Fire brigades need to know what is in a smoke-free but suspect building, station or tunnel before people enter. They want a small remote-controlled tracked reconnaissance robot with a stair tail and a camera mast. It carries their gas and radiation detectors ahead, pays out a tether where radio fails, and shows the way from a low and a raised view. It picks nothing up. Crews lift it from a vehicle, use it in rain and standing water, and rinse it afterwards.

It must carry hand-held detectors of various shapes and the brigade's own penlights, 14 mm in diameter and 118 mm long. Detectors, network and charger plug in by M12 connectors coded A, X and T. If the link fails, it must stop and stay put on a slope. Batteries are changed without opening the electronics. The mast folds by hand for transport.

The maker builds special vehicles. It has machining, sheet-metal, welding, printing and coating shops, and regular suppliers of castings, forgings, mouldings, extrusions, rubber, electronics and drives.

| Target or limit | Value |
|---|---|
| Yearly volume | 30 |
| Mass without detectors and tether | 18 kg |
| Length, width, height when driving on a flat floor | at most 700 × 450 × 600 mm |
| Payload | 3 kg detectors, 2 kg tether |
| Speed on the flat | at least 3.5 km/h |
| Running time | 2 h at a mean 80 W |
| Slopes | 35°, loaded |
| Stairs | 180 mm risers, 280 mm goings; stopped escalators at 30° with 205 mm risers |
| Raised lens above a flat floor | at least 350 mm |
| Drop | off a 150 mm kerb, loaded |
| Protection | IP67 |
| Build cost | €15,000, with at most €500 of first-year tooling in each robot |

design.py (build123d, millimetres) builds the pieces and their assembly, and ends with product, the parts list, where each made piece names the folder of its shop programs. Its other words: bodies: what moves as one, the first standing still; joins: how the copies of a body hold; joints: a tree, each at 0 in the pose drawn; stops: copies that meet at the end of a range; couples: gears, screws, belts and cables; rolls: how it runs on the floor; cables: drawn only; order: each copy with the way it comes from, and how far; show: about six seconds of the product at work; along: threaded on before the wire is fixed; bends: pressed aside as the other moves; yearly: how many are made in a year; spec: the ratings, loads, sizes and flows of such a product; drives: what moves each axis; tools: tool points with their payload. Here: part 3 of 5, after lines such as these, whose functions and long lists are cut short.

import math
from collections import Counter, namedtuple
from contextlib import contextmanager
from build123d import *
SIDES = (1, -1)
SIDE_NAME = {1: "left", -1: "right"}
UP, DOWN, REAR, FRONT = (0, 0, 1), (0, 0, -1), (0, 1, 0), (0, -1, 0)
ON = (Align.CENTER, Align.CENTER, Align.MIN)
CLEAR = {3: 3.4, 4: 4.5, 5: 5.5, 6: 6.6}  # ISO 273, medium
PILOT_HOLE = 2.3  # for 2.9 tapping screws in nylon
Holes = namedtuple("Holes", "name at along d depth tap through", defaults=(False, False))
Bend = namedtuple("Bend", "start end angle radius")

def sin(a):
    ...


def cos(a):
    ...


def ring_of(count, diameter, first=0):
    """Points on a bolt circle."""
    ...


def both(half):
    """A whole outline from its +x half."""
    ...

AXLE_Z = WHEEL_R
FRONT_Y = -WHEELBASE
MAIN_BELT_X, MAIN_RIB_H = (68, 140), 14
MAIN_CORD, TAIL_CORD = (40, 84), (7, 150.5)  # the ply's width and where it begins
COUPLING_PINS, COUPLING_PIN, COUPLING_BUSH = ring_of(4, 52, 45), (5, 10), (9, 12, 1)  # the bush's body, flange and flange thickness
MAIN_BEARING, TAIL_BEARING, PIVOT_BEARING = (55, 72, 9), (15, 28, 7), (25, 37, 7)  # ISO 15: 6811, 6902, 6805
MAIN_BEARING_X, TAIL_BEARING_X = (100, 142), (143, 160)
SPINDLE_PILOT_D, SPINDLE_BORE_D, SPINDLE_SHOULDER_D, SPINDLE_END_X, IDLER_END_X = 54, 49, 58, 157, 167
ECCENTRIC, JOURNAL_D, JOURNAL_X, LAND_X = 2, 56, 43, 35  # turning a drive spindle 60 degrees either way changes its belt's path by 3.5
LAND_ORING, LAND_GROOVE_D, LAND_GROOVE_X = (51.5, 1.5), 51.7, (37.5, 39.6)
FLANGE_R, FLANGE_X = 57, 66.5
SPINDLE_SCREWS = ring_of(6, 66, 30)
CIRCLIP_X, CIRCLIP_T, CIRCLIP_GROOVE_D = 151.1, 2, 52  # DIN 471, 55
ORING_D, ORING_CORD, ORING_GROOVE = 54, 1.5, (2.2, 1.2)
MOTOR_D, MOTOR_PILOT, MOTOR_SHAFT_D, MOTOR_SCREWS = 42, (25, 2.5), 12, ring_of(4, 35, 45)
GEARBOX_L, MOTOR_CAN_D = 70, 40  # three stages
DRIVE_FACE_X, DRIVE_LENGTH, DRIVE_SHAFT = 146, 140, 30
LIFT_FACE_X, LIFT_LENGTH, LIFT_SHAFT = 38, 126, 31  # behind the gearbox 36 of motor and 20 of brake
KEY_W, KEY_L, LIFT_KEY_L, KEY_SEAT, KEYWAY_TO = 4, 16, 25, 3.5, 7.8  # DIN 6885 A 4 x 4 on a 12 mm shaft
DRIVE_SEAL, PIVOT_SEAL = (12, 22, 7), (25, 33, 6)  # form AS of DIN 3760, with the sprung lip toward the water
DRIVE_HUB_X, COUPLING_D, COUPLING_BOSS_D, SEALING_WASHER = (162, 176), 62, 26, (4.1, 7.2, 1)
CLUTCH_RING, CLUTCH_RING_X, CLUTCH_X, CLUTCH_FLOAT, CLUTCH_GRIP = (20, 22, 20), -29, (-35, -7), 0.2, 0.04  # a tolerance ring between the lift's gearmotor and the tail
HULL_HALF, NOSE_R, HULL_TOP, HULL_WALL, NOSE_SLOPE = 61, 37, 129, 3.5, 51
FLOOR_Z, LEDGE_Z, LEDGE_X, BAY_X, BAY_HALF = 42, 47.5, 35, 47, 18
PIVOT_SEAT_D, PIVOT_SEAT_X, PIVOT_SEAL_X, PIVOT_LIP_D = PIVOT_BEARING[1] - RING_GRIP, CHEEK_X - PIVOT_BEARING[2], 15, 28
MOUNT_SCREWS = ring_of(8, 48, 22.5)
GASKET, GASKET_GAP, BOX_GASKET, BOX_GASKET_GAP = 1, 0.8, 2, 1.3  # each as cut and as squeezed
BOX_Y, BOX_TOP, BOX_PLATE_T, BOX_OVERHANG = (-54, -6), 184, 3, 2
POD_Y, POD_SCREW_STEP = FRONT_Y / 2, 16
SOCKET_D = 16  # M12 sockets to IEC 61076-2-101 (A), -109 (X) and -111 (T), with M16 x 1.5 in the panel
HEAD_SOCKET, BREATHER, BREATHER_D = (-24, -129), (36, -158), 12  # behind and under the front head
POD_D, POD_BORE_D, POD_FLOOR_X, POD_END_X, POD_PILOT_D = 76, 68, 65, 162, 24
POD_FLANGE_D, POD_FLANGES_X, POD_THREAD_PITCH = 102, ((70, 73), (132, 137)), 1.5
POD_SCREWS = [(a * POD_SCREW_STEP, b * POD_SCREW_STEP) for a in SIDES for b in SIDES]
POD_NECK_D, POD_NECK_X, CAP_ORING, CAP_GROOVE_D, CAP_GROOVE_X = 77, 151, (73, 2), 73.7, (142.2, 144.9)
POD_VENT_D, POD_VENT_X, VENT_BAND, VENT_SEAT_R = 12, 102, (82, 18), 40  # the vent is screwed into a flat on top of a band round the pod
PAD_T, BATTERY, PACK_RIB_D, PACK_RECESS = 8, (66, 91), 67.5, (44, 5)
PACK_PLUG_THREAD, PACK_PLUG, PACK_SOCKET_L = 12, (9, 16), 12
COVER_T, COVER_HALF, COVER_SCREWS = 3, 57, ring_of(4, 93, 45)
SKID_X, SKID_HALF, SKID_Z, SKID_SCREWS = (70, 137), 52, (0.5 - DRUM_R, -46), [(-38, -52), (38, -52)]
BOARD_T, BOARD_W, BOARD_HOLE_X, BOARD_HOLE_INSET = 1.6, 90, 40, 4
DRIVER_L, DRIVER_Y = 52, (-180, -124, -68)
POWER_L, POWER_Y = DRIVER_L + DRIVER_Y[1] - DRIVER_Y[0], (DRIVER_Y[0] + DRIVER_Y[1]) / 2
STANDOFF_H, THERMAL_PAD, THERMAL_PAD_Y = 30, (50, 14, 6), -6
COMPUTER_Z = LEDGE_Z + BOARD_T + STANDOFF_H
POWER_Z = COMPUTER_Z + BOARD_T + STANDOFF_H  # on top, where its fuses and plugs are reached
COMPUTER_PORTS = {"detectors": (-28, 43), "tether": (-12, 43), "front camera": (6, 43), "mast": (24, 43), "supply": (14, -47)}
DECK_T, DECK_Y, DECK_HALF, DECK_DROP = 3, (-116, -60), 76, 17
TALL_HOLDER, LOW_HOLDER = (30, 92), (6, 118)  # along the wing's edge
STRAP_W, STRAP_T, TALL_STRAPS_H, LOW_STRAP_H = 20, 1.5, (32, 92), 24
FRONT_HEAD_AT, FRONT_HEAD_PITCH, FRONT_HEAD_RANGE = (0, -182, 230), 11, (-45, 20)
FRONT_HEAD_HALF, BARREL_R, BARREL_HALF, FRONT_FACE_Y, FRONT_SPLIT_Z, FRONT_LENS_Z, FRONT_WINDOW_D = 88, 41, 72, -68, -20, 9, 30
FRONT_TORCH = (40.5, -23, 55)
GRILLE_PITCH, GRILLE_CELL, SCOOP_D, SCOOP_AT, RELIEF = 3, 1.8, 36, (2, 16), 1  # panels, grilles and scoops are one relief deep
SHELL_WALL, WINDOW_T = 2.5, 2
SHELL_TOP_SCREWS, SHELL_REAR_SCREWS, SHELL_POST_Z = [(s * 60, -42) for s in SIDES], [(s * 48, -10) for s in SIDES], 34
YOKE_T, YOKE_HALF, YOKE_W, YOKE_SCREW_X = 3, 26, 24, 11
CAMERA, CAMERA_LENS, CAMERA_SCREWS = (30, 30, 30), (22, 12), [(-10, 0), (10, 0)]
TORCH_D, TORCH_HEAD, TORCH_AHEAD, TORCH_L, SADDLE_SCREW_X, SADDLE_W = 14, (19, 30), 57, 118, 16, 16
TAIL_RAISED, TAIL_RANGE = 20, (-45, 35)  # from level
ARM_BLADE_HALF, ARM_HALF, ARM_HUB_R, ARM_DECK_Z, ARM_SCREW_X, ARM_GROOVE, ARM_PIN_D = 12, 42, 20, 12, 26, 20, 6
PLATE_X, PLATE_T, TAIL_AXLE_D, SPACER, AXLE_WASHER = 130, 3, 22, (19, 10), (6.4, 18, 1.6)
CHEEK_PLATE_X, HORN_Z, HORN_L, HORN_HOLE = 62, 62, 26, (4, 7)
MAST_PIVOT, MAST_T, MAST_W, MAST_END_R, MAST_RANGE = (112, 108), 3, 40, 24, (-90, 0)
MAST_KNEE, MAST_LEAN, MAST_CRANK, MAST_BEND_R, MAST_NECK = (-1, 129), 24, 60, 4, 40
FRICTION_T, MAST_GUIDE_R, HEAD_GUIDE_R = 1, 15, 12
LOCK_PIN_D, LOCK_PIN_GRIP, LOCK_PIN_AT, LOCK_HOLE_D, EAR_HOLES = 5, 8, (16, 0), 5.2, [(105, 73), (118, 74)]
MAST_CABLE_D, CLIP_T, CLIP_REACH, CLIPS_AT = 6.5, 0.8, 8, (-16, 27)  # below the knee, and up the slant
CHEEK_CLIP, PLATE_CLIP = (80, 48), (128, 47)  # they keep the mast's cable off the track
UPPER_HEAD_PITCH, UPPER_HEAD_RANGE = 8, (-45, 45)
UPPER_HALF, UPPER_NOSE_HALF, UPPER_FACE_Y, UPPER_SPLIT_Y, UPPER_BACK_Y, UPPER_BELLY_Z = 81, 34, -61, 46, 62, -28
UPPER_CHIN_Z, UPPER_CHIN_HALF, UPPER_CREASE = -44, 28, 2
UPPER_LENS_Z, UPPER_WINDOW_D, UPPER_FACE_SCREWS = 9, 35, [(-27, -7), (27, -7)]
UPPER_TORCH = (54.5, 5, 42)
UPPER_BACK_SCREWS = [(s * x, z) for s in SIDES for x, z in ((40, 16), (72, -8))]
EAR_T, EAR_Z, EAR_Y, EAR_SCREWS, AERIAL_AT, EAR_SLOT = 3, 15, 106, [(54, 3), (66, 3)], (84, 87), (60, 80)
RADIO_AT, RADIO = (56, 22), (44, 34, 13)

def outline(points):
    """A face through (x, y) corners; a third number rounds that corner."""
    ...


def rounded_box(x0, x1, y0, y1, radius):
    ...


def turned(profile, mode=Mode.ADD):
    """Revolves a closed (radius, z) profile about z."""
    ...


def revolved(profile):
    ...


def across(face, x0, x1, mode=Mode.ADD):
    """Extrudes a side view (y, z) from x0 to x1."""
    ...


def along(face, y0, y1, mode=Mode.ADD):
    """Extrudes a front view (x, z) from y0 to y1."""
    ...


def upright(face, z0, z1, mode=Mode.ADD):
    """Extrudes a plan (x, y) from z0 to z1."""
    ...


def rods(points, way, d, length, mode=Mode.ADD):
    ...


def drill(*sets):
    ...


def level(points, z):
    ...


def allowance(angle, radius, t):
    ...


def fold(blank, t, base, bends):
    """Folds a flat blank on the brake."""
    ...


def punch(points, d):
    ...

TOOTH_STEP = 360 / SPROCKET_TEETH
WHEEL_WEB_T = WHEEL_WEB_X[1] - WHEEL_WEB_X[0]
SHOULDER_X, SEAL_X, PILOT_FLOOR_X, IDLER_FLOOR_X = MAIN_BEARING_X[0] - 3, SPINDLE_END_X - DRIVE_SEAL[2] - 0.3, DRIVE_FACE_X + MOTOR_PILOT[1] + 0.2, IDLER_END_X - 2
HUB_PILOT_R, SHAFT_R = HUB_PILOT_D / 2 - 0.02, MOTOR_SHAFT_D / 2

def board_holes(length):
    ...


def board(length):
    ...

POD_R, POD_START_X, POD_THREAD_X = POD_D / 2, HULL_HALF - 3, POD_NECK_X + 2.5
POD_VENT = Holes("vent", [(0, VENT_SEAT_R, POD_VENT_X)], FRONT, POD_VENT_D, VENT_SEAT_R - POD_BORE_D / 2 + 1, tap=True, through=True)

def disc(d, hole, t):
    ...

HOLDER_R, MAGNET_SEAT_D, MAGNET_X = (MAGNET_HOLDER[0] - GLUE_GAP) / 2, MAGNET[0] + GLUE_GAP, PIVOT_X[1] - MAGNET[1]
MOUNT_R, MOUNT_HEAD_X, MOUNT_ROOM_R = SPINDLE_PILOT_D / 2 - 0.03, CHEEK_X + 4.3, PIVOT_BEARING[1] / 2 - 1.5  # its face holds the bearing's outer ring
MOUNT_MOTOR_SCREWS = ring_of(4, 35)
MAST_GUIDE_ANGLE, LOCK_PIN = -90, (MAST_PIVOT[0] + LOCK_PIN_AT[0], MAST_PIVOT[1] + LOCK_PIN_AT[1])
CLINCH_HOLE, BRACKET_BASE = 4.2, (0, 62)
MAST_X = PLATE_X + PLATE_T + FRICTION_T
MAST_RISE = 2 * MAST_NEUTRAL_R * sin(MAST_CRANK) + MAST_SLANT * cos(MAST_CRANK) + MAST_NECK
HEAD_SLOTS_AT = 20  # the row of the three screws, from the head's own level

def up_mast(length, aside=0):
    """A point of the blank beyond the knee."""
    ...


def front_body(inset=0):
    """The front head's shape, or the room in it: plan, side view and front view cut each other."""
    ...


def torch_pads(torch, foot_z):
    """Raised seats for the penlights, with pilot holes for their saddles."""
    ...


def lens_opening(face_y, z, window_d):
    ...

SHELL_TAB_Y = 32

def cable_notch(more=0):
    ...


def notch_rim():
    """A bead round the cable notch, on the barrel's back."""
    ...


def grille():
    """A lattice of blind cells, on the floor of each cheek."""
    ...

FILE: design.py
def make_front_shell():
    cheek = lambda s: Plane((s * 50.5, FRONT_FACE_Y + 3, 8), x_dir=(53, s * 24, 0), z_dir=(s * 24, -53, 0))
    with BuildPart() as part:
        add(front_body())
        add(front_body(SHELL_WALL), mode=Mode.SUBTRACT)
        rods([(0, FRONT_FACE_Y, FRONT_LENS_Z)], REAR, FRONT_WINDOW_D + 5, WINDOW_T + 2)
        add(notch_rim())
        split(bisect_by=Plane.XY.offset(FRONT_SPLIT_Z))
        for s in SIDES:
            loft([cheek(s).offset(0.1) * outline([(-s * 27, -25), (s * 25, -25), (s * 27, 25), (-s * 27, 25)]),
                  cheek(s).offset(-7) * outline([(-s * 20, -19), (s * 10, -15), (s * 10, 13), (-s * 20, 17)])], ruled=True, mode=Mode.SUBTRACT)
            extrude(cheek(s).offset(-7) * (Pos(-s * 5, -1) * grille()), -RELIEF, mode=Mode.SUBTRACT)
            rods([(s * FRONT_HEAD_HALF, *SCOOP_AT)], (-s, 0, 0), SCOOP_D, RELIEF, Mode.SUBTRACT)
            across(outline([(26, 26), (30, -8), (50, -8), (50, 26)]), s * (BARREL_HALF - 3) - 1, s * (BARREL_HALF - 3) + 1, Mode.SUBTRACT)  # slit beside the end cheek
        rods(level(SHELL_TOP_SCREWS, SHELL_POST_Z), UP, 11, BARREL_R - SHELL_POST_Z - 0.5)
        rods([(x, SHELL_TAB_Y, z) for x, z in SHELL_REAR_SCREWS], REAR, 11, 7)
        torch_pads(FRONT_TORCH, BARREL_R - 1)
        drill(Holes("top screws", level(SHELL_TOP_SCREWS, SHELL_POST_Z), UP, 3.2, 9), Holes("their heads", level(SHELL_TOP_SCREWS, SHELL_POST_Z + 3), UP, 7, 9),
              Holes("rear screws", [(x, SHELL_TAB_Y, z) for x, z in SHELL_REAR_SCREWS], REAR, 3.2, 9),
              Holes("their heads", [(x, SHELL_TAB_Y + 3, z) for x, z in SHELL_REAR_SCREWS], REAR, 7, 9))
        lens_opening(FRONT_FACE_Y, FRONT_LENS_Z, FRONT_WINDOW_D)
        along(cable_notch(), 25, 50, Mode.SUBTRACT)
        for s in SIDES:
            along(rounded_box(s * 20, s * 30, FRONT_SPLIT_Z - 12, -6, 4), 25, 50, Mode.SUBTRACT)
    return part.part


FRONT_CAMERA = (0, FRONT_FACE_Y + 6 + CAMERA_LENS[1] + CAMERA[1] / 2, FRONT_LENS_Z - CAMERA[2] / 2)
LUG_X = (YOKE_HALF + FRICTION_T, YOKE_HALF + FRICTION_T + 7)


def yoke_sweep():
    """What a leg of the yoke sweeps in the base; the slot's ends are the head's stops."""
    first, last = (-90 - FRONT_HEAD_PITCH - a for a in reversed(FRONT_HEAD_RANGE))
    edge = lambda a, side, r: (r * cos(a) - side * YOKE_W / 2 * sin(a), r * sin(a) + side * YOKE_W / 2 * cos(a))
    return outline([edge(first, -1, 0), edge(first, -1, 80), edge(last, 1, 80), edge(last, 1, 0)])


def make_front_base():
    x, y, z = FRONT_CAMERA
    with BuildPart() as part:
        add(front_body())
        split(bisect_by=Plane.XY.offset(FRONT_SPLIT_Z), keep=Keep.BOTTOM)
        across(outline([(-36, FRONT_SPLIT_Z), (-17, SHELL_WALL - BARREL_R, 16), (14, SHELL_WALL - BARREL_R, 24), (32, FRONT_SPLIT_Z)]), -55, 55, Mode.SUBTRACT)
        for s in SIDES:
            across(outline([(-11, 11, 10), (11, 11, 10), (16, -36), (-18, -36)]), *sorted(s * at for at in LUG_X))
            across(yoke_sweep(), *sorted((s * (YOKE_HALF - YOKE_T - 1), s * LUG_X[0])), Mode.SUBTRACT)
        upright(rounded_box(-15, 15, y - 7, y + 7, 3), FRONT_SPLIT_Z - 5, z)
        rods(level(SHELL_TOP_SCREWS, FRONT_SPLIT_Z - 1), UP, 8, SHELL_POST_Z - FRONT_SPLIT_Z + 1)
        for at, height in SHELL_REAR_SCREWS:
            across(outline([(SHELL_TAB_Y, height + 5), (20, height + 5), (20, -32), (28, -27), (SHELL_TAB_Y, -20)]), at - 5, at + 5)
        seats = [(x + a, y + b) for a, b in CAMERA_SCREWS]
        drill(Holes("pivots", [(-LUG_X[1], 0, 0)], (1, 0, 0), CLEAR[5], 2 * LUG_X[1]),
              Holes("camera screws", level(seats, z), DOWN, CLEAR[3], 40), Holes("camera screw heads", level(seats, z - 4), DOWN, 6.5, 40),
              Holes("top screws", level(SHELL_TOP_SCREWS, SHELL_POST_Z), DOWN, PILOT_HOLE, 9),
              Holes("rear screws", [(x, SHELL_TAB_Y, z) for x, z in SHELL_REAR_SCREWS], FRONT, PILOT_HOLE, 9))
    return part.part


def make_front_window():
    return disc(FRONT_WINDOW_D, 0, WINDOW_T)


# Upper head

def upper_body(inset=0):
    """The upper head's shape, or the room in it: a tall nose with a tapering chin, between two creased cheeks."""
    i, back, belly = inset, UPPER_BACK_Y - inset, UPPER_BELLY_Z + inset
    rear = [(back, 24 - i), (back, -8 + i / 2), (UPPER_SPLIT_Y - 4, belly)]
    root = [(-59 + i, -15 + i / 2), (-58.5 - UPPER_CREASE + i, 4), (-58 + i, 24 - i), (-22, 30 - i), *rear, (-30, belly)]
    shoulder = [(-55 + i, -7 + i / 2), (-53.5 - UPPER_CREASE + i, 4), (-52 + i, 14 - i), (-20, 29 - i), *rear, (-26, belly)]
    end = [(-40 + i, -6 + i / 2), (-39.5 - UPPER_CREASE + i, 4), (-39 + i, 13 - i), (-18, 26 - i), (back - 3, 21 - i), (back - 3, -7 + i / 2), (UPPER_SPLIT_Y - 5, belly + 2), (-22, belly + 2)]
    nose = [(UPPER_FACE_Y + i, -16 + i / 2), (UPPER_FACE_Y + i, 30 - i / 2), (UPPER_FACE_Y + 4 + i, 37 - i), (-10, 34 - i), *rear, (0, UPPER_CHIN_Z + i), (-48 + i / 2, UPPER_CHIN_Z + i)]
    with BuildPart(mode=Mode.PRIVATE) as body:
        across(outline(nose), i - UPPER_NOSE_HALF, UPPER_NOSE_HALF - i)
        for s in SIDES:
            along(outline([(s * (UPPER_NOSE_HALF - i), belly - 0.5), (s * (UPPER_CHIN_HALF - i), UPPER_CHIN_Z + i), (s * (UPPER_NOSE_HALF - i), UPPER_CHIN_Z + i)]), UPPER_FACE_Y, back, Mode.SUBTRACT)
        for s in SIDES:
            loft([Plane.YZ.offset(s * x) * outline(row) for x, row in ((UPPER_NOSE_HALF - i, root), (75 - i / 2, shoulder), (UPPER_HALF - i, end))], ruled=True)
    return body.part


HEAD_GUIDES = [(e * HEAD_GUIDE_R * cos(HEAD_SLOTS_AT), e * HEAD_GUIDE_R * sin(HEAD_SLOTS_AT)) for e in SIDES]
RADIO_SCREWS = [(RADIO_AT[0], RADIO_AT[1] + e * 12) for e in SIDES]
RADIO_LEAD = (RADIO_AT[0] - 10, RADIO_AT[1])
UPPER_FACE_IN = UPPER_FACE_Y + WINDOW_T + 3
UPPER_DRAIN = (0, -44, UPPER_CHIN_Z)  # at the chin's lowest point


def cheek_panels():
    """What is sunk into the cheeks' fronts, inside a frame."""
    with BuildPart(mode=Mode.PRIVATE) as panels:
        for s in SIDES:
            along(outline([(s * x, z) for x, z in ((37, -11), (72, -4), (72, 11), (37, 20))]), UPPER_FACE_Y - 2, UPPER_FACE_Y + 14)
        add(upper_body(RELIEF), mode=Mode.SUBTRACT)
    return panels.part


def make_upper_shell():
    with BuildPart() as part:
        add(upper_body())
        add(upper_body(SHELL_WALL), mode=Mode.SUBTRACT)
        along(rounded_box(-33, 33, -14, 30, 3), UPPER_FACE_Y + 1, UPPER_FACE_IN)
        rods([(x, UPPER_FACE_Y + 1, z) for x, z in UPPER_FACE_SCREWS], REAR, 9, UPPER_FACE_IN - UPPER_FACE_Y + CAMERA_LENS[1])
        for s in SIDES:
            rods([(s * UPPER_HALF, 0, 0)], (-s, 0, 0), 36, 10)
        for x, z in UPPER_BACK_SCREWS:
            rods([(x, UPPER_SPLIT_Y, z)], FRONT, 9, 14)
            with Locations((x + math.copysign(4, x) * (z < 0), UPPER_SPLIT_Y - 7, z + 4 * (z > 0))):
                Box(*((3, 14, 9) if z > 0 else (8, 14, 3)))
        rods(level(RADIO_SCREWS, UPPER_BELLY_Z), UP, 8, 10)
        add(cheek_panels(), mode=Mode.SUBTRACT)
        split(bisect_by=Plane.XZ.offset(-UPPER_SPLIT_Y))
        torch_pads(UPPER_TORCH, 27)
        lens_opening(UPPER_FACE_Y, UPPER_LENS_Z, UPPER_WINDOW_D)
        for s in SIDES:
            drill(Holes("pivot insert", [(s * UPPER_HALF, 0, 0)], (-s, 0, 0), 6, 10), Holes("guide inserts", [(s * UPPER_HALF, *p) for p in HEAD_GUIDES], (-s, 0, 0), 5, 10))
        drill(Holes("camera screws", [(x, UPPER_FACE_Y, z) for x, z in UPPER_FACE_SCREWS], REAR, CLEAR[3], 20),
              Holes("back screws", [(x, UPPER_SPLIT_Y, z) for x, z in UPPER_BACK_SCREWS], FRONT, PILOT_HOLE, 10),
              Holes("radio screws", level(RADIO_SCREWS, UPPER_BELLY_Z), UP, PILOT_HOLE, 9), Holes("camera lead", level([RADIO_LEAD], UPPER_BELLY_Z), UP, 8, 5),
              Holes("drain", [UPPER_DRAIN], UP, 3, 4))
    return part.part


BACK_SCREW_Y = UPPER_SPLIT_Y + 3


def make_upper_back():
    ear_screws = [(s * x, UPPER_BACK_Y, z) for s in SIDES for x, z in EAR_SCREWS]
    with BuildPart() as part:
        add(upper_body())
        add(upper_body(SHELL_WALL), mode=Mode.SUBTRACT)
        split(bisect_by=Plane.XZ.offset(-UPPER_SPLIT_Y), keep=Keep.BOTTOM)
        rods([(x, UPPER_SPLIT_Y, z) for x, z in UPPER_BACK_SCREWS], REAR, 10, 16)
        rods(ear_screws, FRONT, 8, 10)
        add(upper_body(), mode=Mode.INTERSECT)
        drill(Holes("screws", [(x, UPPER_SPLIT_Y, z) for x, z in UPPER_BACK_SCREWS], REAR, 3.2, 20), Holes("screw heads", [(x, BACK_SCREW_Y, z) for x, z in UPPER_BACK_SCREWS], REAR, 6.5, 20),
              Holes("ear screws", ear_screws, FRONT, PILOT_HOLE, 9))
    return part.part


def make_upper_window():
    return disc(UPPER_WINDOW_D, 0, WINDOW_T)


SHEET_ALLOWANCE = allowance(90, EAR_T, EAR_T)


def ear_blank(s):
    """The aerial's shelf, with a tab for the head's back and a loop that guards the whip."""
    front, rear = UPPER_BACK_Y + 2 * EAR_T, EAR_Y - EAR_T
    tab = lambda z: front - SHEET_ALLOWANCE - (EAR_Z - EAR_T - z)
    eye = lambda z: rear + SHEET_ALLOWANCE + z - EAR_Z - 2 * EAR_T
    corners = [(48, tab(-3), 4), (72, tab(-3), 4), (72, front + 3, 2), (101, front + 12, 6), (101, eye(50), 15), (67, eye(50), 15), (67, rear - 4, 3), (48, front + 12, 6)]
    with BuildSketch(mode=Mode.PRIVATE) as blank:
        add(outline([(s * x, *rest) for x, *rest in corners]))
        punch([(s * x, tab(z)) for x, z in EAR_SCREWS], 3.2)
        punch([(s * AERIAL_AT[0], AERIAL_AT[1])], CLEAR[4])
        punch([(s * AERIAL_AT[0], eye(35))], 16)
        with Locations((s * EAR_SLOT[0], EAR_SLOT[1])):
            SlotOverall(11, 4, mode=Mode.SUBTRACT)
    return blank.sketch


def ear_bends(s):
    front, rear = UPPER_BACK_Y + 2 * EAR_T - SHEET_ALLOWANCE / 2, EAR_Y - EAR_T + SHEET_ALLOWANCE / 2
    return [Bend((s * 48, front), (s * 72, front), -90, EAR_T), Bend((s * 67, rear), (s * 101, rear), 90, EAR_T)]


def ear_base(s):
    return (s * 70, 80)


def ear(s):
    with BuildPart() as part:
        fold(ear_blank(s), EAR_T, ear_base(s), ear_bends(s))
    return part.part


def make_left_ear():
    return ear(1)


def make_right_ear():
    return ear(-1)


def mast_disc_blank():
    with BuildSketch(mode=Mode.PRIVATE) as blank:
        Circle(MAST_END_R - 2)
        punch([(0, 0)], CLEAR[6])
        punch([(0, -MAST_GUIDE_R), LOCK_PIN_AT], CLEAR[5])
    return blank.sketch


def head_disc_blank():
    with BuildSketch(mode=Mode.PRIVATE) as blank:
        Circle(18)
        punch([(0, 0)], CLEAR[5])
        punch(HEAD_GUIDES, CLEAR[4])
    return blank.sketch


def make_mast_disc():
    with BuildPart() as part:
        upright(mast_disc_blank(), 0, FRICTION_T)
    return part.part


def make_head_disc():
    with BuildPart() as part:
        upright(head_disc_blank(), 0, FRICTION_T)
    return part.part


# Bought parts

CAP_HEAD = {3: (5.5, 2.5), 4: (7, 3), 5: (8.5, 4), 6: (10, 5)}  # ISO 4762: head, key
BUTTON_HEAD = {3: (5.7, 1.65, 2), 4: (7.6, 2.2, 2.5), 5: (9.5, 2.75, 3), 6: (10.5, 3.3, 4)}  # ISO 7380: head, height, key
LOCK_NUT = {3: (5.5, 2.4, 4), 4: (7, 3.2, 5), 5: (8, 4.7, 6.2), 6: (10, 5.2, 7)}  # ISO 10511: flats, hexagon, height
WASHER_T = {3: 0.5, 5: 1}  # ISO 7089


def hexagon(flats, z0, z1, mode=Mode.ADD):
    with BuildSketch(mode=Mode.PRIVATE) as face:
        RegularPolygon(flats / 2, 6, major_radius=False)
    upright(face.sketch, z0, z1, mode)


def shank(d, length):
    return [(0, -length), (0.38 * d, -length), (d / 2, 0.12 * d - length), (d / 2, 0)]


def cap_screw(d, length):
    head, key = CAP_HEAD[d]
    with BuildPart() as part:
        turned([*shank(d, length), (head / 2, 0), (head / 2, 0.9 * d), (0.45 * head, d), (0, d)])
        hexagon(key, 0.45 * d, d, Mode.SUBTRACT)
    return part.part


def button_screw(d, length):
    head, height, key = BUTTON_HEAD[d]
    with BuildPart() as part:
        turned([*shank(d, length), (head / 2, 0), (head / 2, 0.15 * height), (0.45 * head, 0.42 * height), (0.36 * head, 0.74 * height), (0.24 * head, height), (0, height)])
        hexagon(key, 0.35 * height, height, Mode.SUBTRACT)
    return part.part


def set_screw(d, length, dog=None):
    """Its top face lies on z = 0."""
    tip = [(0, -length), (dog[0] / 2, -length), (dog[0] / 2, dog[1] + 0.25 - length), (d / 2, dog[1] + 0.75 - length), (d / 2, 0)] if dog else shank(d, length)
    with BuildPart() as part:
        turned([*tip, (0, 0)])
        hexagon(d / 2, -0.4 * length, 0, Mode.SUBTRACT)
    return part.part

def make_dowel():
    r, length = COUPLING_PIN[0] / 2, COUPLING_PIN[1]
    return revolved([(0, 0), (r - 0.5, 0), (r, 0.5), (r, length - 0.5), (r - 0.5, length), (0, length)])


def make_coupling_bush():
    bore, (body, flange, t) = COUPLING_PIN[0] / 2, COUPLING_BUSH
    return revolved([(bore, 0), (flange / 2, 0), (flange / 2, t), (body / 2, t), (body / 2, t + WHEEL_WEB_T - 0.4), (body / 2 - 0.4, t + WHEEL_WEB_T), (bore, t + WHEEL_WEB_T)])


LOCK_PIN_TIP, LOCK_PIN_SHOULDER, LOCK_PIN_TAB, LOCK_PIN_EYE = 6, (8, 2), (3, 8), (2.4, 7.3)
CATCH_W, CATCH_T, CATCH_PROUD, CATCH_SEAT_R, CATCH_Z = 1.5, 0.4, 0.6, 1, (-12.5, -2)


def make_lock_pin():
    """Its shoulder lies on z = 0; a slot takes the spring catch."""
    r, (shoulder, t), tip = LOCK_PIN_D / 2, LOCK_PIN_SHOULDER, -LOCK_PIN_GRIP - LOCK_PIN_TIP
    with BuildPart() as part:
        turned([(0, tip), (r - 0.5, tip), (r, tip + 0.5), (r, 0), (shoulder / 2, 0), (shoulder / 2, t), (0, t)])
        with Locations((0, 0, t)):
            Box(LOCK_PIN_TAB[0], LOCK_PIN_D, LOCK_PIN_TAB[1], align=ON)
        rods([(-r, 0, LOCK_PIN_EYE[1])], (1, 0, 0), LOCK_PIN_EYE[0], LOCK_PIN_D, Mode.SUBTRACT)
        across(outline([(CATCH_SEAT_R, CATCH_Z[0]), (r + 1, CATCH_Z[0]), (r + 1, CATCH_Z[1]), (CATCH_SEAT_R, CATCH_Z[1])]), -CATCH_W / 2, CATCH_W / 2, Mode.SUBTRACT)
    return part.part


def make_lock_pin_catch():
    """A leaf whose hump stands out beyond the grip, and keeps the pin in."""
    crest = LOCK_PIN_D / 2 + CATCH_PROUD - CATCH_T
    line = [(CATCH_SEAT_R, CATCH_Z[1]), (CATCH_SEAT_R, CATCH_Z[1] - 2), (crest, -LOCK_PIN_GRIP - 0.5), (CATCH_SEAT_R + 0.5, CATCH_Z[0] + 0.5)]
    with BuildPart() as part:
        across(outline([*line, *((y + CATCH_T, z) for y, z in reversed(line))]), -CATCH_W / 2, CATCH_W / 2)
    return part.part


TAPPING_L = 9.5


def make_tapping_screw():
    with BuildPart() as part:
        turned([(0, -TAPPING_L), (0.3, -TAPPING_L), (1.45, 2.3 - TAPPING_L), (1.45, 0), (2.75, 0), (2.75, 1.4), (1.8, 2.4), (0, 2.4)])
        with Locations((0, 0, 2.4)):
            for turn in (0, 90):
                Box(2.8, 0.6, 2.4, rotation=(0, 0, turn), mode=Mode.SUBTRACT)
    return part.part


def make_hexagon_bolt():
    with BuildPart() as part:
        turned([*shank(4, 55), (0, 0)])
        hexagon(7, 0, 2.8)
    return part.part


def lock_nut(d):
    flats, hex_h, height = LOCK_NUT[d]
    with BuildPart() as part:
        hexagon(flats, 0, hex_h)
        rods([(0, 0, hex_h)], UP, 0.9 * flats, height - hex_h)
        rods([(0, 0, 0)], UP, d, height, Mode.SUBTRACT)
    return part.part


def panel_nut(d, flats, height=3):
    with BuildPart() as part:
        hexagon(flats, 0, height)
        rods([(0, 0, 0)], UP, d, height, Mode.SUBTRACT)
    return part.part


def sleeve(bore, d, z0, z1):
    return revolved([(bore / 2, z0), (d / 2, z0), (d / 2, z1), (bore / 2, z1)])


def make_clinch_nut():
    return revolved([(1.5, -0.9), (CLINCH_HOLE / 2, -0.9), (CLINCH_HOLE / 2, 0), (3.15, 0), (3.15, 1.5), (1.5, 1.5)])


SPRING_PIN_D = 6  # nominal diameter: that of the drilled hole
SPRING_PIN_L = 40  # length
SPRING_PIN_WALL = 1.2  # wall thickness
SPRING_PIN_CHAMFER = 1.3  # length of the tapered ends
SPRING_PIN_SLOT = 0.72  # slot width, fitted


def make_spring_pin_pin():
    with BuildPart() as pin:
        with Locations((0, 0, -SPRING_PIN_L / 2)):
            Cylinder(SPRING_PIN_D / 2, SPRING_PIN_L)
            chamfer(pin.edges().filter_by(GeomType.CIRCLE), SPRING_PIN_CHAMFER, 0.5 * SPRING_PIN_WALL)
            Cylinder(SPRING_PIN_D / 2 - SPRING_PIN_WALL, SPRING_PIN_L, mode=Mode.SUBTRACT)
        with Locations((0, -SPRING_PIN_D / 2, -SPRING_PIN_L / 2)):
            Box(SPRING_PIN_SLOT, SPRING_PIN_D, SPRING_PIN_L, mode=Mode.SUBTRACT)
    return pin.part


PLATE_PIN_D = 4  # nominal diameter: that of the drilled hole
PLATE_PIN_L = 16  # length
PLATE_PIN_WALL = 0.8  # wall thickness
PLATE_PIN_CHAMFER = 0.75  # length of the tapered ends
PLATE_PIN_SLOT = 0.48  # slot width, fitted


def make_plate_pin_pin():
    with BuildPart() as pin:
        with Locations((0, 0, -PLATE_PIN_L / 2)):
            Cylinder(PLATE_PIN_D / 2, PLATE_PIN_L)
            chamfer(pin.edges().filter_by(GeomType.CIRCLE), PLATE_PIN_CHAMFER, 0.5 * PLATE_PIN_WALL)
            Cylinder(PLATE_PIN_D / 2 - PLATE_PIN_WALL, PLATE_PIN_L, mode=Mode.SUBTRACT)
        with Locations((0, -PLATE_PIN_D / 2, -PLATE_PIN_L / 2)):
            Box(PLATE_PIN_SLOT, PLATE_PIN_D, PLATE_PIN_L, mode=Mode.SUBTRACT)
    return pin.part


DISC_SPRING = {5: (5.2, 10, 0.5, 0.25), 6: (6.2, 12.5, 0.7, 0.3)}  # DIN 2093 A: bore, outside, thickness, cone


def disc_spring(d):
    """Unloaded; its screw draws it three quarters flat."""
    bore, outside, t, cone = DISC_SPRING[d]
    return revolved([(outside / 2, 0), (outside / 2, t), (bore / 2, t + cone), (bore / 2, cone)])


def sprung_height(d):
    return DISC_SPRING[d][2] + DISC_SPRING[d][3] / 4


def inner_ring(size):
    bore, outside, width = size
    return sleeve(bore, bore + 0.32 * (outside - bore), 0, width)


def outer_ring(size):
    """With the balls and seals, which stand back from the faces."""
    bore, outside, width = size
    inner, race = (bore + 0.32 * (outside - bore)) / 2 + 0.05, (outside - 0.3 * (outside - bore)) / 2
    return revolved([(inner, 0.4), (race, 0.4), (race, 0), (outside / 2, 0), (outside / 2, width), (race, width), (race, width - 0.4), (inner, width - 0.4)])


def shaft_seal(size):
    """The air side lies on z = 0."""
    r, outside, w = size[0] / 2, size[1] / 2, size[2]
    return revolved([(r, 0.3), (r + 1.5, 0), (outside - 0.3, 0), (outside, 0.7), (outside, w), (outside - 1.3, w), (outside - 1.3, 2), (r + 2.2, 2), (r + 2.6, w - 1),
                     (r + 1.4, w - 0.4), (r, w - 2), (r + 1.3, 1.6), (r, 0.8)])


def oring(bore, cord):
    with BuildPart() as part:
        Torus((bore + cord) / 2, cord / 2)
    return part.part


def circlip(groove_d, t, width, eye):
    """Widest opposite its gap, with an eye for the pliers at each end."""
    r = groove_d / 2
    eyes = [(s * (eye + 1.5), r + eye - 0.6) for s in SIDES]
    with BuildPart() as part:
        with BuildSketch():
            with Locations((0, -0.2 * width)):
                Circle(r + 0.8 * width)
            with Locations(*eyes):
                Circle(eye)
            Circle(r, mode=Mode.SUBTRACT)
            with Locations((0, r)):
                Rectangle(2, 4 * width, mode=Mode.SUBTRACT)
            punch(eyes, 0.8 * eye)
        extrude(amount=t)
    return part.part


def make_tolerance_ring():
    """A split band of spring steel, pressed between groove and bore; its waves are drawn as one."""
    inner, outer, width = CLUTCH_RING[0] / 2 - CLUTCH_GRIP, CLUTCH_RING[1] / 2 + CLUTCH_GRIP, CLUTCH_RING[2]
    with BuildPart() as part:
        turned([(inner, 0), (inner + 0.5, 0), (inner + 0.5, 1.5), (outer, 3), (outer, width - 3), (inner + 0.5, width - 1.5), (inner + 0.5, width), (inner, width),
                (inner, width - 1.6), (outer - 0.5, width - 3.1), (outer - 0.5, 3.1), (inner, 1.6)])
        Box(2 * outer, 1.5, width, align=(Align.MAX, Align.CENTER, Align.MIN), mode=Mode.SUBTRACT)
    return part.part


MOTOR_THREAD = 10


def gearmotor(length):
    """Gearbox, motor, brake and encoder in a row; the face lies on z = 0."""
    r, can, gearbox = MOTOR_D / 2, MOTOR_CAN_D / 2, GEARBOX_L
    with BuildPart() as part:
        turned([(0, -length), (can - 1, -length), (can - 1, 14 - length), (can, 14 - length), (can, -gearbox), (r, -gearbox), (r, 0), (MOTOR_PILOT[0] / 2 - 0.02, 0),
                (MOTOR_PILOT[0] / 2 - 0.02, MOTOR_PILOT[1]), (SHAFT_R + 0.03, MOTOR_PILOT[1]), (SHAFT_R + 0.03, -14), (12, -14), (12, -20), (0, -20)])
        rods(level(MOTOR_SCREWS, 0), DOWN, 4, MOTOR_THREAD, Mode.SUBTRACT)
    return part.part


def key_shape(z, length):
    with BuildSketch(Plane.YZ.offset(KEY_SEAT), mode=Mode.PRIVATE) as key:
        with Locations((0, z)):
            SlotOverall(length, KEY_W, rotation=90)
    return Plane.YZ.offset(KEY_SEAT) * key.sketch_local


def gearmotor_shaft(length, key_length):
    with BuildPart() as part:
        turned([(0, -19.95), (11.9, -19.95), (11.9, -14.05), (SHAFT_R - 0.01, -14.05), (SHAFT_R - 0.01, length - 0.8), (SHAFT_R - 0.8, length), (0, length)])
        extrude(key_shape(length - 1 - key_length / 2, key_length), KEY_W, mode=Mode.SUBTRACT)
    return part.part


def parallel_key(length):
    with BuildPart() as part:
        extrude(key_shape(0, length), KEY_W)
    return part.part


ENCODER_L = 16


def make_lift_encoder():
    with BuildPart() as part:
        turned([(0, -ENCODER_L), (MOTOR_D / 2, -ENCODER_L), (MOTOR_D / 2, 0), (MOTOR_PILOT[0] / 2 - 0.02, 0), (MOTOR_PILOT[0] / 2 - 0.02, MOTOR_PILOT[1]), (0, MOTOR_PILOT[1])])
        rods(level(MOTOR_SCREWS, 0), DOWN, 4, MOTOR_THREAD, Mode.SUBTRACT)
    return part.part


def make_battery():
    """Three ribs guide it onto the plug, and leave gas a way to the vent."""
    r, length, (recess_d, depth) = BATTERY[0] / 2, BATTERY[1], PACK_RECESS
    with BuildPart() as part:
        turned([(0, PACK_SOCKET_L), (PACK_PLUG[0] / 2, PACK_SOCKET_L), (PACK_PLUG[0] / 2, 2), (PACK_PLUG[0] / 2 + 2, 0), (r, 0, 3), (r, length, 3),
                (recess_d / 2, length), (recess_d / 2, length - depth), (0, length - depth)])
        rods(level(ring_of(3, PACK_RIB_D - 4, 90), 5), UP, 4, length - 10)
    return part.part


def make_pull_ribbon():
    """A loop for a finger, folded into the pack's end."""
    foot, top = BATTERY[1] - PACK_RECESS[1], BATTERY[1] - 0.5
    with BuildPart() as part:
        along(outline(both([(20, foot), (20, top, 3)])), -6, 6)
        along(outline(both([(19, foot), (19, top - 1, 2)])), -6, 6, Mode.SUBTRACT)
    return part.part


VENT_THREAD_L, VENT_BORE_D, VENT_FLATS, VENT_H = 5.5, 8.5, 17, 9


def make_pod_vent():
    """Its seal lies on z = 0. The membrane closes the bore under a steel cap, which has six ports round its side."""
    bore, cap = VENT_BORE_D / 2, VENT_FLATS / 2 - 0.5
    with BuildPart() as part:
        turned([(bore, -VENT_THREAD_L), (POD_VENT_D / 2, -VENT_THREAD_L), (POD_VENT_D / 2, 3), (cap, 3), (cap, VENT_H, 1.5), (0, VENT_H), (0, 3), (bore, 3)])
        hexagon(VENT_FLATS, 0, 3)
        rods([(0, 0, 0)], UP, VENT_BORE_D, 3, Mode.SUBTRACT)
        with Locations((0, 0, 4)):
            with PolarLocations(cap, 6):
                Box(6, 4, 2.5, align=ON, mode=Mode.SUBTRACT)
    return part.part


def make_battery_plug():
    """Coaxial, so the pack goes on at any turn; its flange lies on z = 0."""
    r, length, foot = PACK_PLUG[0] / 2, PACK_PLUG[1], POD_START_X - POD_FLOOR_X
    with BuildPart() as part:
        turned([(0, foot), (PACK_PLUG_THREAD / 2, foot), (PACK_PLUG_THREAD / 2, 0), (r, 0), (r, length - 1), (r - 1, length), (0, length)])
        hexagon(14, 0, 3)
    return part.part


def make_standoff():
    with BuildPart() as part:
        hexagon(5.5, 0, STANDOFF_H)
        rods([(0, 0, 0)], DOWN, 3, 6)
        rods([(0, 0, STANDOFF_H)], DOWN, 3, 8, Mode.SUBTRACT)
    return part.part


def make_thermal_pad():
    with BuildPart() as part:
        Box(*THERMAL_PAD, align=ON)
    return part.part


PORT, HEADER_H = (16, 20, 13), 7


def make_computer():
    with BuildPart() as part:
        add(board(POWER_L))
        with Locations((0, -10, BOARD_T)):
            Box(50, 50, 4, align=ON)
            with GridLocations(8, 1, 7, 1):
                Box(2, 50, 16, align=ON)
        with Locations(*[(*COMPUTER_PORTS[port], BOARD_T) for port in ("tether", "front camera", "mast")]):
            Box(*PORT, align=ON)
        with Locations((*COMPUTER_PORTS["detectors"], BOARD_T)):
            Box(10, *PORT[1:], align=ON)
        with Locations((*COMPUTER_PORTS["supply"], BOARD_T)):
            Box(22, 6, HEADER_H, align=ON)
    return part.part


CAMERA_EARS = [(x, z - UPPER_LENS_Z) for x, z in UPPER_FACE_SCREWS]
CAMERA_MID_Y = CAMERA_LENS[1] + CAMERA[1] / 2


def make_camera():
    """The lens looks along -y from the origin."""
    with BuildPart() as part:
        with Locations((0, CAMERA_MID_Y, 0)):
            Box(*CAMERA)
        rods([(0, 0, 0)], REAR, *CAMERA_LENS)
        along(rounded_box(-31, 31, CAMERA_EARS[0][1] - 4, CAMERA_EARS[0][1] + 4, 3), CAMERA_LENS[1], CAMERA_LENS[1] + 4)
        drill(Holes("ears", [(x, CAMERA_LENS[1], z) for x, z in CAMERA_EARS], REAR, 3, 4), Holes("foot", [(x, CAMERA_MID_Y, -CAMERA[2] / 2) for x, y in CAMERA_SCREWS], UP, 3, 6),
              Holes("glass", [(0, 0, 0)], REAR, 14, 1))
    return part.part


def make_radio():
    """Hangs from z = 0."""
    with BuildPart() as part:
        upright(rounded_box(-RADIO[0] / 2, RADIO[0] / 2, -RADIO[1] / 2, RADIO[1] / 2, 4), -RADIO[2], 0)
        holes = [(x - RADIO_AT[0], y - RADIO_AT[1]) for x, y in RADIO_SCREWS]
        drill(Holes("screws", level(holes, 0), DOWN, 3.2, RADIO[2]), Holes("heads", level(holes, -2), DOWN, 6.5, RADIO[2]))
    return part.part


def make_aerial():
    return revolved([(0, -9), (2, -9), (2, 0), (11, 0), (11, 3), (6, 7), (3, 14), (1.6, 20), (1, 36), (0, 36)])


BEZEL_Z = TORCH_HEAD[1] - TORCH_AHEAD
BEZEL_THREAD = (12, BEZEL_Z, BEZEL_Z - 6, 1)


def make_penlight_body():
    """Along z from the saddle, with its pocket clip toward +y."""
    r, rear = TORCH_D / 2, TORCH_L - TORCH_AHEAD
    with BuildPart() as part:
        turned([(0, BEZEL_Z), (r + 1, BEZEL_Z), (r + 1, -24), (r, -21), (r, rear, 2), (0, rear)])
        rods([(0, 0, BEZEL_Z)], DOWN, BEZEL_THREAD[0], 6)
        across(outline([(r - 1, rear - 8), (r + 1.5, rear - 8), (r + 1.5, 16), (r + 0.5, 13), (r + 2.5, 11), (r + 3.5, 15), (r + 3.5, rear - 1), (r - 1, rear - 1)]), -2.5, 2.5)
    return part.part


def make_penlight_bezel():
    r, z0, z1 = TORCH_HEAD[0] / 2, -TORCH_AHEAD, BEZEL_Z
    with BuildPart() as part:
        turned([(0, z0 + 2), (r - 3, z0 + 2), (r - 2.5, z0), (r, z0, 1.5), (r, z1), (0, z1)])
        rods([(0, 0, z1)], DOWN, BEZEL_THREAD[0], 8, Mode.SUBTRACT)
        with Locations((0, 0, z0 + 8)):
            with PolarLocations(r, 10):
                Box(1.2, 1.5, z1 - z0, align=ON, mode=Mode.SUBTRACT)
    return part.part


LINER_T = 1
SADDLE_R = TORCH_D / 2 + 0.75 * LINER_T


def make_saddle_liner():
    """The saddle squeezes it by a quarter."""
    with BuildPart() as part:
        for r, foot, mode in ((SADDLE_R, 0, Mode.ADD), (SADDLE_R - LINER_T, -1, Mode.SUBTRACT)):
            along(outline(both([(r, foot), (r, r, r - 0.02)])), -SADDLE_W / 2, SADDLE_W / 2, mode)
    return part.part


def make_saddle():
    """About the penlight's axis, which runs along y."""
    r = SADDLE_R
    with BuildPart() as part:
        upright(rounded_box(-23, 23, -SADDLE_W / 2, SADDLE_W / 2, 6), -1, 0)
        along(outline(both([(r + 1, -1), (r + 1, r + 1, r + 0.9)])), -SADDLE_W / 2, SADDLE_W / 2)
        along(outline(both([(r, -2), (r, r, r - 0.02)])), -SADDLE_W / 2, SADDLE_W / 2, Mode.SUBTRACT)
        drill(Holes("screws", [(s * SADDLE_SCREW_X, 0, 0) for s in SIDES], DOWN, 3.2, 1))
    return part.part


CLIP_RISE = MAST_CABLE_D / 2 + CLIP_T


def make_cable_clip():
    """About its screw; the cable runs along x."""
    with BuildPart() as part:
        upright(rounded_box(-5, 5, -CLIP_REACH, 4.5, 1), 0, 2 * CLIP_T)
        rods([(-5, -CLIP_REACH, CLIP_RISE)], (1, 0, 0), 2 * CLIP_RISE - 0.1, 10)
        drill(Holes("cable", [(-5, -CLIP_REACH, CLIP_RISE)], (1, 0, 0), MAST_CABLE_D, 10), Holes("screw", [(0, 0, 0)], UP, CLEAR[3], 2 * CLIP_T))
    return part.part


BREATHER_L = 10


def make_breather():
    with BuildPart() as part:
        turned([(3, -BREATHER_L), (BREATHER_D / 2, -BREATHER_L), (BREATHER_D / 2, 3), (7.5, 3), (7.5, 7, 2), (0, 7), (0, 2), (3, 2)])
        hexagon(17, 0, 3)
        rods([(0, 0, -BREATHER_L)], UP, 6, BREATHER_L + 2, Mode.SUBTRACT)
    return part.part


# Each coding has its contacts, their diameter, and its keyway: no plug fits another's socket
CODINGS = {"A": ([(0, 0), *ring_of(7, 5.5, 70)], 0.9, 45), "X": ([*ring_of(4, 5, 25), *ring_of(4, 5, 65)], 0.7, 0), "T": (ring_of(4, 5), 1.6, 135)}


def socket(coding):
    contacts, d, key = CODINGS[coding]
    with BuildPart() as part:
        turned([(0, -15), (SOCKET_D / 2, -15), (SOCKET_D / 2, 0), (10, 0), (10, 4), (6, 4), (6, -5), (4.2, -5), (4.2, 2), (0, 2)])
        drill(Holes("contacts", level(contacts, 2), DOWN, d, 6), Holes("keyway", [(4.2 * cos(key), 4.2 * sin(key), 2)], DOWN, 1.6, 7))
    return part.part


PLUG_NUT, PLUG_TOP, ELBOW = [(0, 3), (4.4, 3), (4.4, -2), (6, -2), (6, 4), (7.5, 4), (7.5, 15), (6.5, 15)], 42, (21, 26)  # an angled plug's cable leaves so high and so far along y


def make_straight_plug():
    return revolved([*PLUG_NUT, (6.5, 32), (4.5, PLUG_TOP), (0, PLUG_TOP)])


def make_angled_plug():
    with BuildPart() as part:
        turned([*PLUG_NUT, (6.5, ELBOW[0] + 6, 2), (0, ELBOW[0] + 6)])
        rods([(0, 0, ELBOW[0])], REAR, 9, ELBOW[1])
    return part.part


def make_socket_cap():
    """Screws into the socket and stands on its flange; turned by its wings."""
    with BuildPart() as part:
        turned([(4.4, -2), (6, -2), (6, 4), (11, 4), (11, 7, 1), (0, 7), (0, 3), (4.4, 3)])
        upright(rounded_box(-16, 16, -6, 6, 4), 4, 6)
        upright(rounded_box(-10, 10, -1.5, 1.5, 1), 6, 9.5)
    return part.part


def make_main_switch():
    return revolved([(0, -26), (7, -26), (7, -10), (SOCKET_D / 2, -10), (SOCKET_D / 2, 0), (12, 0), (12, 3), (8, 3), (8, 6), (11, 6), (11, 16, 3), (0, 17)])


def strap(width, bulge=0):
    """A hook-and-loop strap round a holder, which lies along x from the origin; its loop stands out toward +y."""
    loop = lambda o: outline([(-o, -DECK_T - o), (width + o, -DECK_T - o), (width + o, bulge + o, *[12 + o][:bool(bulge)]), (-o, bulge + o, *[12 + o][:bool(bulge)])])
    with BuildPart() as part:
        upright(loop(STRAP_T), -STRAP_W / 2, STRAP_W / 2)
        upright(loop(0), -STRAP_W / 2, STRAP_W / 2, Mode.SUBTRACT)
    return part.part


TALL_STRAP_L, LOW_STRAP_L = TALL_HOLDER[1] - TALL_HOLDER[0] + 14, LOW_HOLDER[1] + 14


# Assembly: each put() adds copies to a body and is one step of the order

Copy = namedtuple("Copy", "name piece body place")
COPIES, JOINS, ORDER = [], [], []
benches, counts = [ORDER], Counter()


def heading(place, way=UP):
    """A direction of that place, in the product's frame."""
    return [round(v, 6) for v in (place * Pos(way)).position - place.position]


def point(place, at=(0, 0, 0)):
    return [round(v, 3) for v in (place * Pos(at)).position]


def enter(piece, body, place):
    counts[piece] += 1
    COPIES.append(Copy(f"{piece}-{counts[piece]}", piece, body, place))
    return COPIES[-1].name


def put(piece, body, places, way=None, travel=60, **how):
    """Copies that come in along way, or else along their own z."""
    places = places if isinstance(places, list) else [places]
    names = [enter(piece, body, place) for place in places]
    benches[-1].append({"put": names, **(how or {"from": list(way or heading(places[0])), "travel": travel})})
    return names if len(names) > 1 else names[0]


def put_unit(parts, way, travel=60):
    """The parts of one bought unit."""
    names = [enter(*part) for part in parts]
    benches[-1].append({"put": names, "from": list(way), "travel": travel})
    return names


@contextmanager
def aside(name, way, travel):
    """What is put inside is built on the bench, and goes in as one."""
    benches.append([])
    yield
    steps = benches.pop()
    benches[-1] += [{"group": name, "steps": steps}, {"put": ["@" + name], "from": list(way), "travel": travel}]


def join(names, other, how):
    JOINS.extend([name, other, how] for name in (names if isinstance(names, list) else [names]))


def seats(frame, points, way=UP):
    return [frame * Plane(p, z_dir=way).location for p in points]


def axle(s, y, frame=Pos(0, 0, AXLE_Z), z=0):
    """z runs outward along that axle, y is up."""
    return frame * Plane((0, y, z), x_dir=(0, s, 0), z_dir=(s, 0, 0)).location


def side_plane(frame, s, x, t, at=(0, 0)):
    """For a plate drawn in side view, t thick, with its inner face at x."""
    return frame * Plane.YZ.offset(x if s > 0 else -x - t).location * Pos(*at)


def out(place, z):
    return place * Pos(0, 0, z)


def inward(place, z):
    return place * Pos(0, 0, z) * Rot(180, 0, 0)


def put_bearing(size_name, shaft_body, housing_body, place, way, housing):
    _, outer = put_unit([(f"{size_name} inner ring", shaft_body, place), (f"{size_name} outer ring", housing_body, place)], way)
    join(outer, housing, "press")


WORLD, TAIL = Location(), Pos(0, 0, AXLE_Z) * Rot(TAIL_RAISED, 0, 0)
FRONT_HEAD = Pos(FRONT_HEAD_AT) * Rot(FRONT_HEAD_PITCH, 0, 0)
UPPER_HEAD = TAIL * Pos(0, *MAST_PIVOT) * Pos(0, *up_mast(MAST_RISE)) * Rot(UPPER_HEAD_PITCH - TAIL_RAISED, 0, 0)
OUT, TAIL_UP, TAIL_REAR = {s: (s, 0, 0) for s in SIDES}, heading(TAIL), heading(TAIL, REAR)
M4_SCREW, M4_BUTTON = "Cap screw M4x12, thread lock", "Button screw M4x12, thread lock"
BATTERY_X = POD_END_X - BATTERY[1]
MAST = TAIL * Pos(0, *MAST_PIVOT)
KNEE = MAST * Pos(MAST_X, *MAST_KNEE) * Rot(-MAST_LEAN, 0, 0)  # on the left plate's inner face, z up the mast
SLANT = KNEE * Pos(-MAST_BEND_R, 0, 0) * Rot(0, -MAST_CRANK, 0) * Pos(MAST_BEND_R, 0, 0)
CLIP_SEATS = [frame * Plane((0, CLIP_REACH, at), x_dir=UP, z_dir=(-1, 0, 0)).location for frame, at in zip((KNEE, SLANT), CLIPS_AT)]
TAIL_CLIP_SEATS = [TAIL * Plane((x, *at), x_dir=DOWN, z_dir=(-1, 0, 0)).location for x, at in ((CHEEK_PLATE_X, CHEEK_CLIP), (PLATE_X, PLATE_CLIP))]
LOCK_PIN_SEATS = {s: TAIL * Plane((s * PLATE_X, *LOCK_PIN), x_dir=REAR, z_dir=OUT[-s]).location for s in SIDES}
KEPT = {}  # copies that the product's description names


def put_pivot_bearing(s):
    join(put("Pivot seal", "hull", inward(axle(s, 0), PIVOT_SEAL_X + PIVOT_SEAL[2]), OUT[s]), "Hull-1", "press")
    put_bearing("Pivot bearing", "tail", "hull", out(axle(s, 0), PIVOT_SEAT_X), OUT[s], "Hull-1")


def build_lift():
    """The tail's arm on its shaft in the hull's fork, with the gearmotor on the right and the encoder on the left.
    The shaft enters the right seal from its air side; the left seal is pressed in afterwards, over the shaft's nose and in plain sight."""
    put_pivot_bearing(-1)
    arm = put("Tail arm", "tail", TAIL, TAIL_REAR, 90)
    shaft_place = axle(1, 0, TAIL)
    with aside("pivot shaft", OUT[-1], 110):
        shaft = put("Pivot shaft", "tail", shaft_place)
        holder = put("Magnet holder", "tail", shaft_place)
        join(holder, shaft, "glue")
        join(put("Encoder magnet", "tail", out(shaft_place, MAGNET_X)), holder, "glue")
        with aside("slip clutch", OUT[-1], 40):
            clutch = put("Clutch sleeve", "tail", shaft_place)
            ring = put("Tolerance ring", "tail", out(shaft_place, CLUTCH_RING_X), travel=20)
        for gripped in (clutch, shaft):
            join(ring, gripped, "press")
    put_pivot_bearing(1)
    join(put("Cross pin", "tail", TAIL * Pos(0, 0, ARM_HUB_R)), arm, "press")
    put("Thrust ring", "hull", out(shaft_place, -MOUNT_HEAD_X), OUT[-1])
    for s in SIDES:
        frame, face = axle(s, 0), inward(axle(s, 0), LIFT_FACE_X) * Rot(0, 0, 45)
        with aside("lift motor" if s < 0 else "lift encoder", OUT[s], 60):
            if s < 0:
                keyed = out(shaft_place, -LIFT_FACE_X)
                KEPT["lift"] = put_unit([("Lift gearmotor", "hull", face), ("Lift gearmotor shaft", "tail", keyed)], OUT[s])
                put("Lift key", "tail", out(keyed, LIFT_SHAFT - 1 - LIFT_KEY_L / 2), TAIL_REAR, 20)
            else:
                put("Lift encoder", "hull", face, OUT[s])
            put("Lift mount", "hull", frame, OUT[-s])
            put("Button screw M4x12 10.9, thread lock", "hull", seats(frame, level(MOUNT_MOTOR_SCREWS, MOUNT_HEAD_X), DOWN))
        put("Cap screw M3x16, thread lock", "hull", seats(frame, level(MOUNT_SCREWS, LIFT_FACE_X)), travel=130)


def put_oring(frame):
    put("O-ring", "hull", out(frame, HULL_HALF - ORING_GROOVE[1] / 2), travel=130)


def corner(s, y):
    """The body that turns on that spindle, and its place with the teeth in the belt's pockets."""
    return f"{SIDE_NAME[s]} {'front' if y < 0 else 'middle'} wheel", axle(s, y) * Rot(0, 0, 0 if y < 0 else TOOTH_STEP / 2)


def build_drive_spindle(s):
    frame, body = axle(s, FRONT_Y), corner(s, FRONT_Y)[0]
    with aside(f"{body} spindle", OUT[s], 120):
        spindle, face = put("Drive spindle", "hull", frame), out(frame, DRIVE_FACE_X)
        put("Eccentric O-ring", "hull", frame * Pos(0, -ECCENTRIC, sum(LAND_GROOVE_X) / 2), OUT[-s], 10)
        KEPT["drive", s] = put_unit([("Drive gearmotor", "hull", face), ("Drive gearmotor shaft", body, face)], OUT[-s], 150)
        put("Sealing washer", "hull", seats(frame, level(MOTOR_SCREWS, SPINDLE_END_X)))
        put("Button screw M4x20, thread lock", "hull", seats(frame, level(MOTOR_SCREWS, SPINDLE_END_X + SEALING_WASHER[2])))
        join(put("Drive seal", "hull", out(frame, SEAL_X)), spindle, "press")


def build_idler_spindle(s):
    frame = axle(s, 0)
    put_oring(frame)
    put("Idler spindle", "hull", frame, travel=130)
    put(M4_SCREW, "hull", seats(frame, level(SPINDLE_SCREWS, FLANGE_X)), travel=130)


def put_belt(piece, body, s, frame, y, width_x, cord):
    # The rubber is pressed onto the cords in its mould, and the belt is laid round two wheels that are then drawn apart
    place = axle(1, y, frame) * Pos(0, 0, 0 if s > 0 else -sum(width_x))
    band, ply = enter(piece, body, place), enter(f"{piece} cord", body, out(place, cord[1]))
    benches[-1] += [{"group": f"{SIDE_NAME[s]} {piece.lower()}", "steps": [{"put": [ply]}, {"put": [band], "in_place": "poured"}]},
                    {"put": [f"@{SIDE_NAME[s]} {piece.lower()}"], "in_place": "wound"}]
    join(band, ply, "overmould")
    return band


def build_track(s):
    """With the eccentric turned slack, the belt slides on together with both pulleys; the longer idler spindle enters first."""
    with aside(f"{SIDE_NAME[s]} track", OUT[s], 120):
        for y in (FRONT_Y, 0):
            frame, (body, turning) = axle(s, y), corner(s, y)
            pulley = KEPT["pulley", s, y] = put("Pulley", body, turning)
            put_bearing("Main bearing", "hull", body, out(frame, MAIN_BEARING_X[0]), OUT[-s], pulley)
            put("Bearing spacer", "hull", out(frame, MAIN_BEARING_X[0] + MAIN_BEARING[2]), travel=70)
            put_bearing("Main bearing", "hull", body, out(frame, MAIN_BEARING_X[1]), OUT[s], pulley)
        KEPT["main belt", s] = put_belt("Main belt", "hull", s, Pos(0, 0, AXLE_Z), FRONT_Y, MAIN_BELT_X, MAIN_CORD)
    put("Circlip", "hull", [out(axle(s, y), CIRCLIP_X) for y in (FRONT_Y, 0)])


def build_pod(s):
    frame = axle(s, POD_Y)
    put_oring(frame)
    with aside(f"{SIDE_NAME[s]} pod", OUT[s], 110):
        pod = put("Battery pod", "hull", frame)
        put("Pod vent", "hull", seats(frame, POD_VENT.at, REAR), travel=25)
    put(M4_BUTTON, "hull", seats(frame, level(POD_SCREWS, POD_FLOOR_X)), travel=110)
    put("Battery plug", "hull", out(frame, POD_FLOOR_X), travel=110)
    with aside(f"{SIDE_NAME[s]} skid", OUT[s], 110):
        put("Track cover", "hull", out(frame, POD_FLANGES_X[1][1]))
        put("Skid", "hull", frame, OUT[-s])
        put("Button screw M4x16", "hull", seats(frame, level(SKID_SCREWS, SKID_X[1] + COVER_T)))
    put("Button screw M3x8, thread lock", "hull", seats(frame, level(COVER_SCREWS, POD_FLANGES_X[1][1] + COVER_T)))
    join(put("Battery pad", "hull", out(frame, POD_FLOOR_X), travel=110), pod, "glue")
    put("Cap O-ring", "hull", out(frame, sum(CAP_GROOVE_X) / 2), travel=30)
    pack, ribbon = put_unit([(piece, "hull", out(frame, BATTERY_X)) for piece in ("Battery", "Battery ribbon")], OUT[s], 110)
    join(ribbon, pack, "glue")
    put("Battery cap", "hull", frame, travel=40)


def build_boards():
    """Each board gets its plugs before the next one covers it; the pods' leads lie ready in the hull."""
    holes = lambda length, y, z: [Pos(a, y + b, z) for a, b in board_holes(length)]
    posts = [place.position for place in holes(POWER_L, POWER_Y, LEDGE_Z + BOARD_T)]
    join(put("Thermal pad", "hull", [Pos(0, y + THERMAL_PAD_Y, FLOOR_Z) for y in DRIVER_Y], travel=120), "Hull-1", "glue")
    put("Motor driver board", "hull", [Pos(0, y, LEDGE_Z) for y in DRIVER_Y], travel=120)
    put("Button screw M3x6, thread lock", "hull", [p for y in DRIVER_Y for p in holes(DRIVER_L, y, LEDGE_Z + BOARD_T) if p.position not in posts], travel=120)
    for piece, z in (("Computer", COMPUTER_Z), ("Power board", POWER_Z)):
        put("Standoff", "hull", holes(POWER_L, POWER_Y, z - STANDOFF_H), travel=120)
        put(piece, "hull", Pos(0, POWER_Y, z), travel=120)
    put("Button screw M3x6, thread lock", "hull", holes(POWER_L, POWER_Y, POWER_Z + BOARD_T))


def put_socket(piece, place, panel, capped=True):
    put(piece, "hull", place)
    put("Socket nut", "hull", inward(place, -panel))
    if capped:
        put("Socket cap", "hull", place)


PLATE_TOP = BOX_TOP + BOX_GASKET_GAP + BOX_PLATE_T
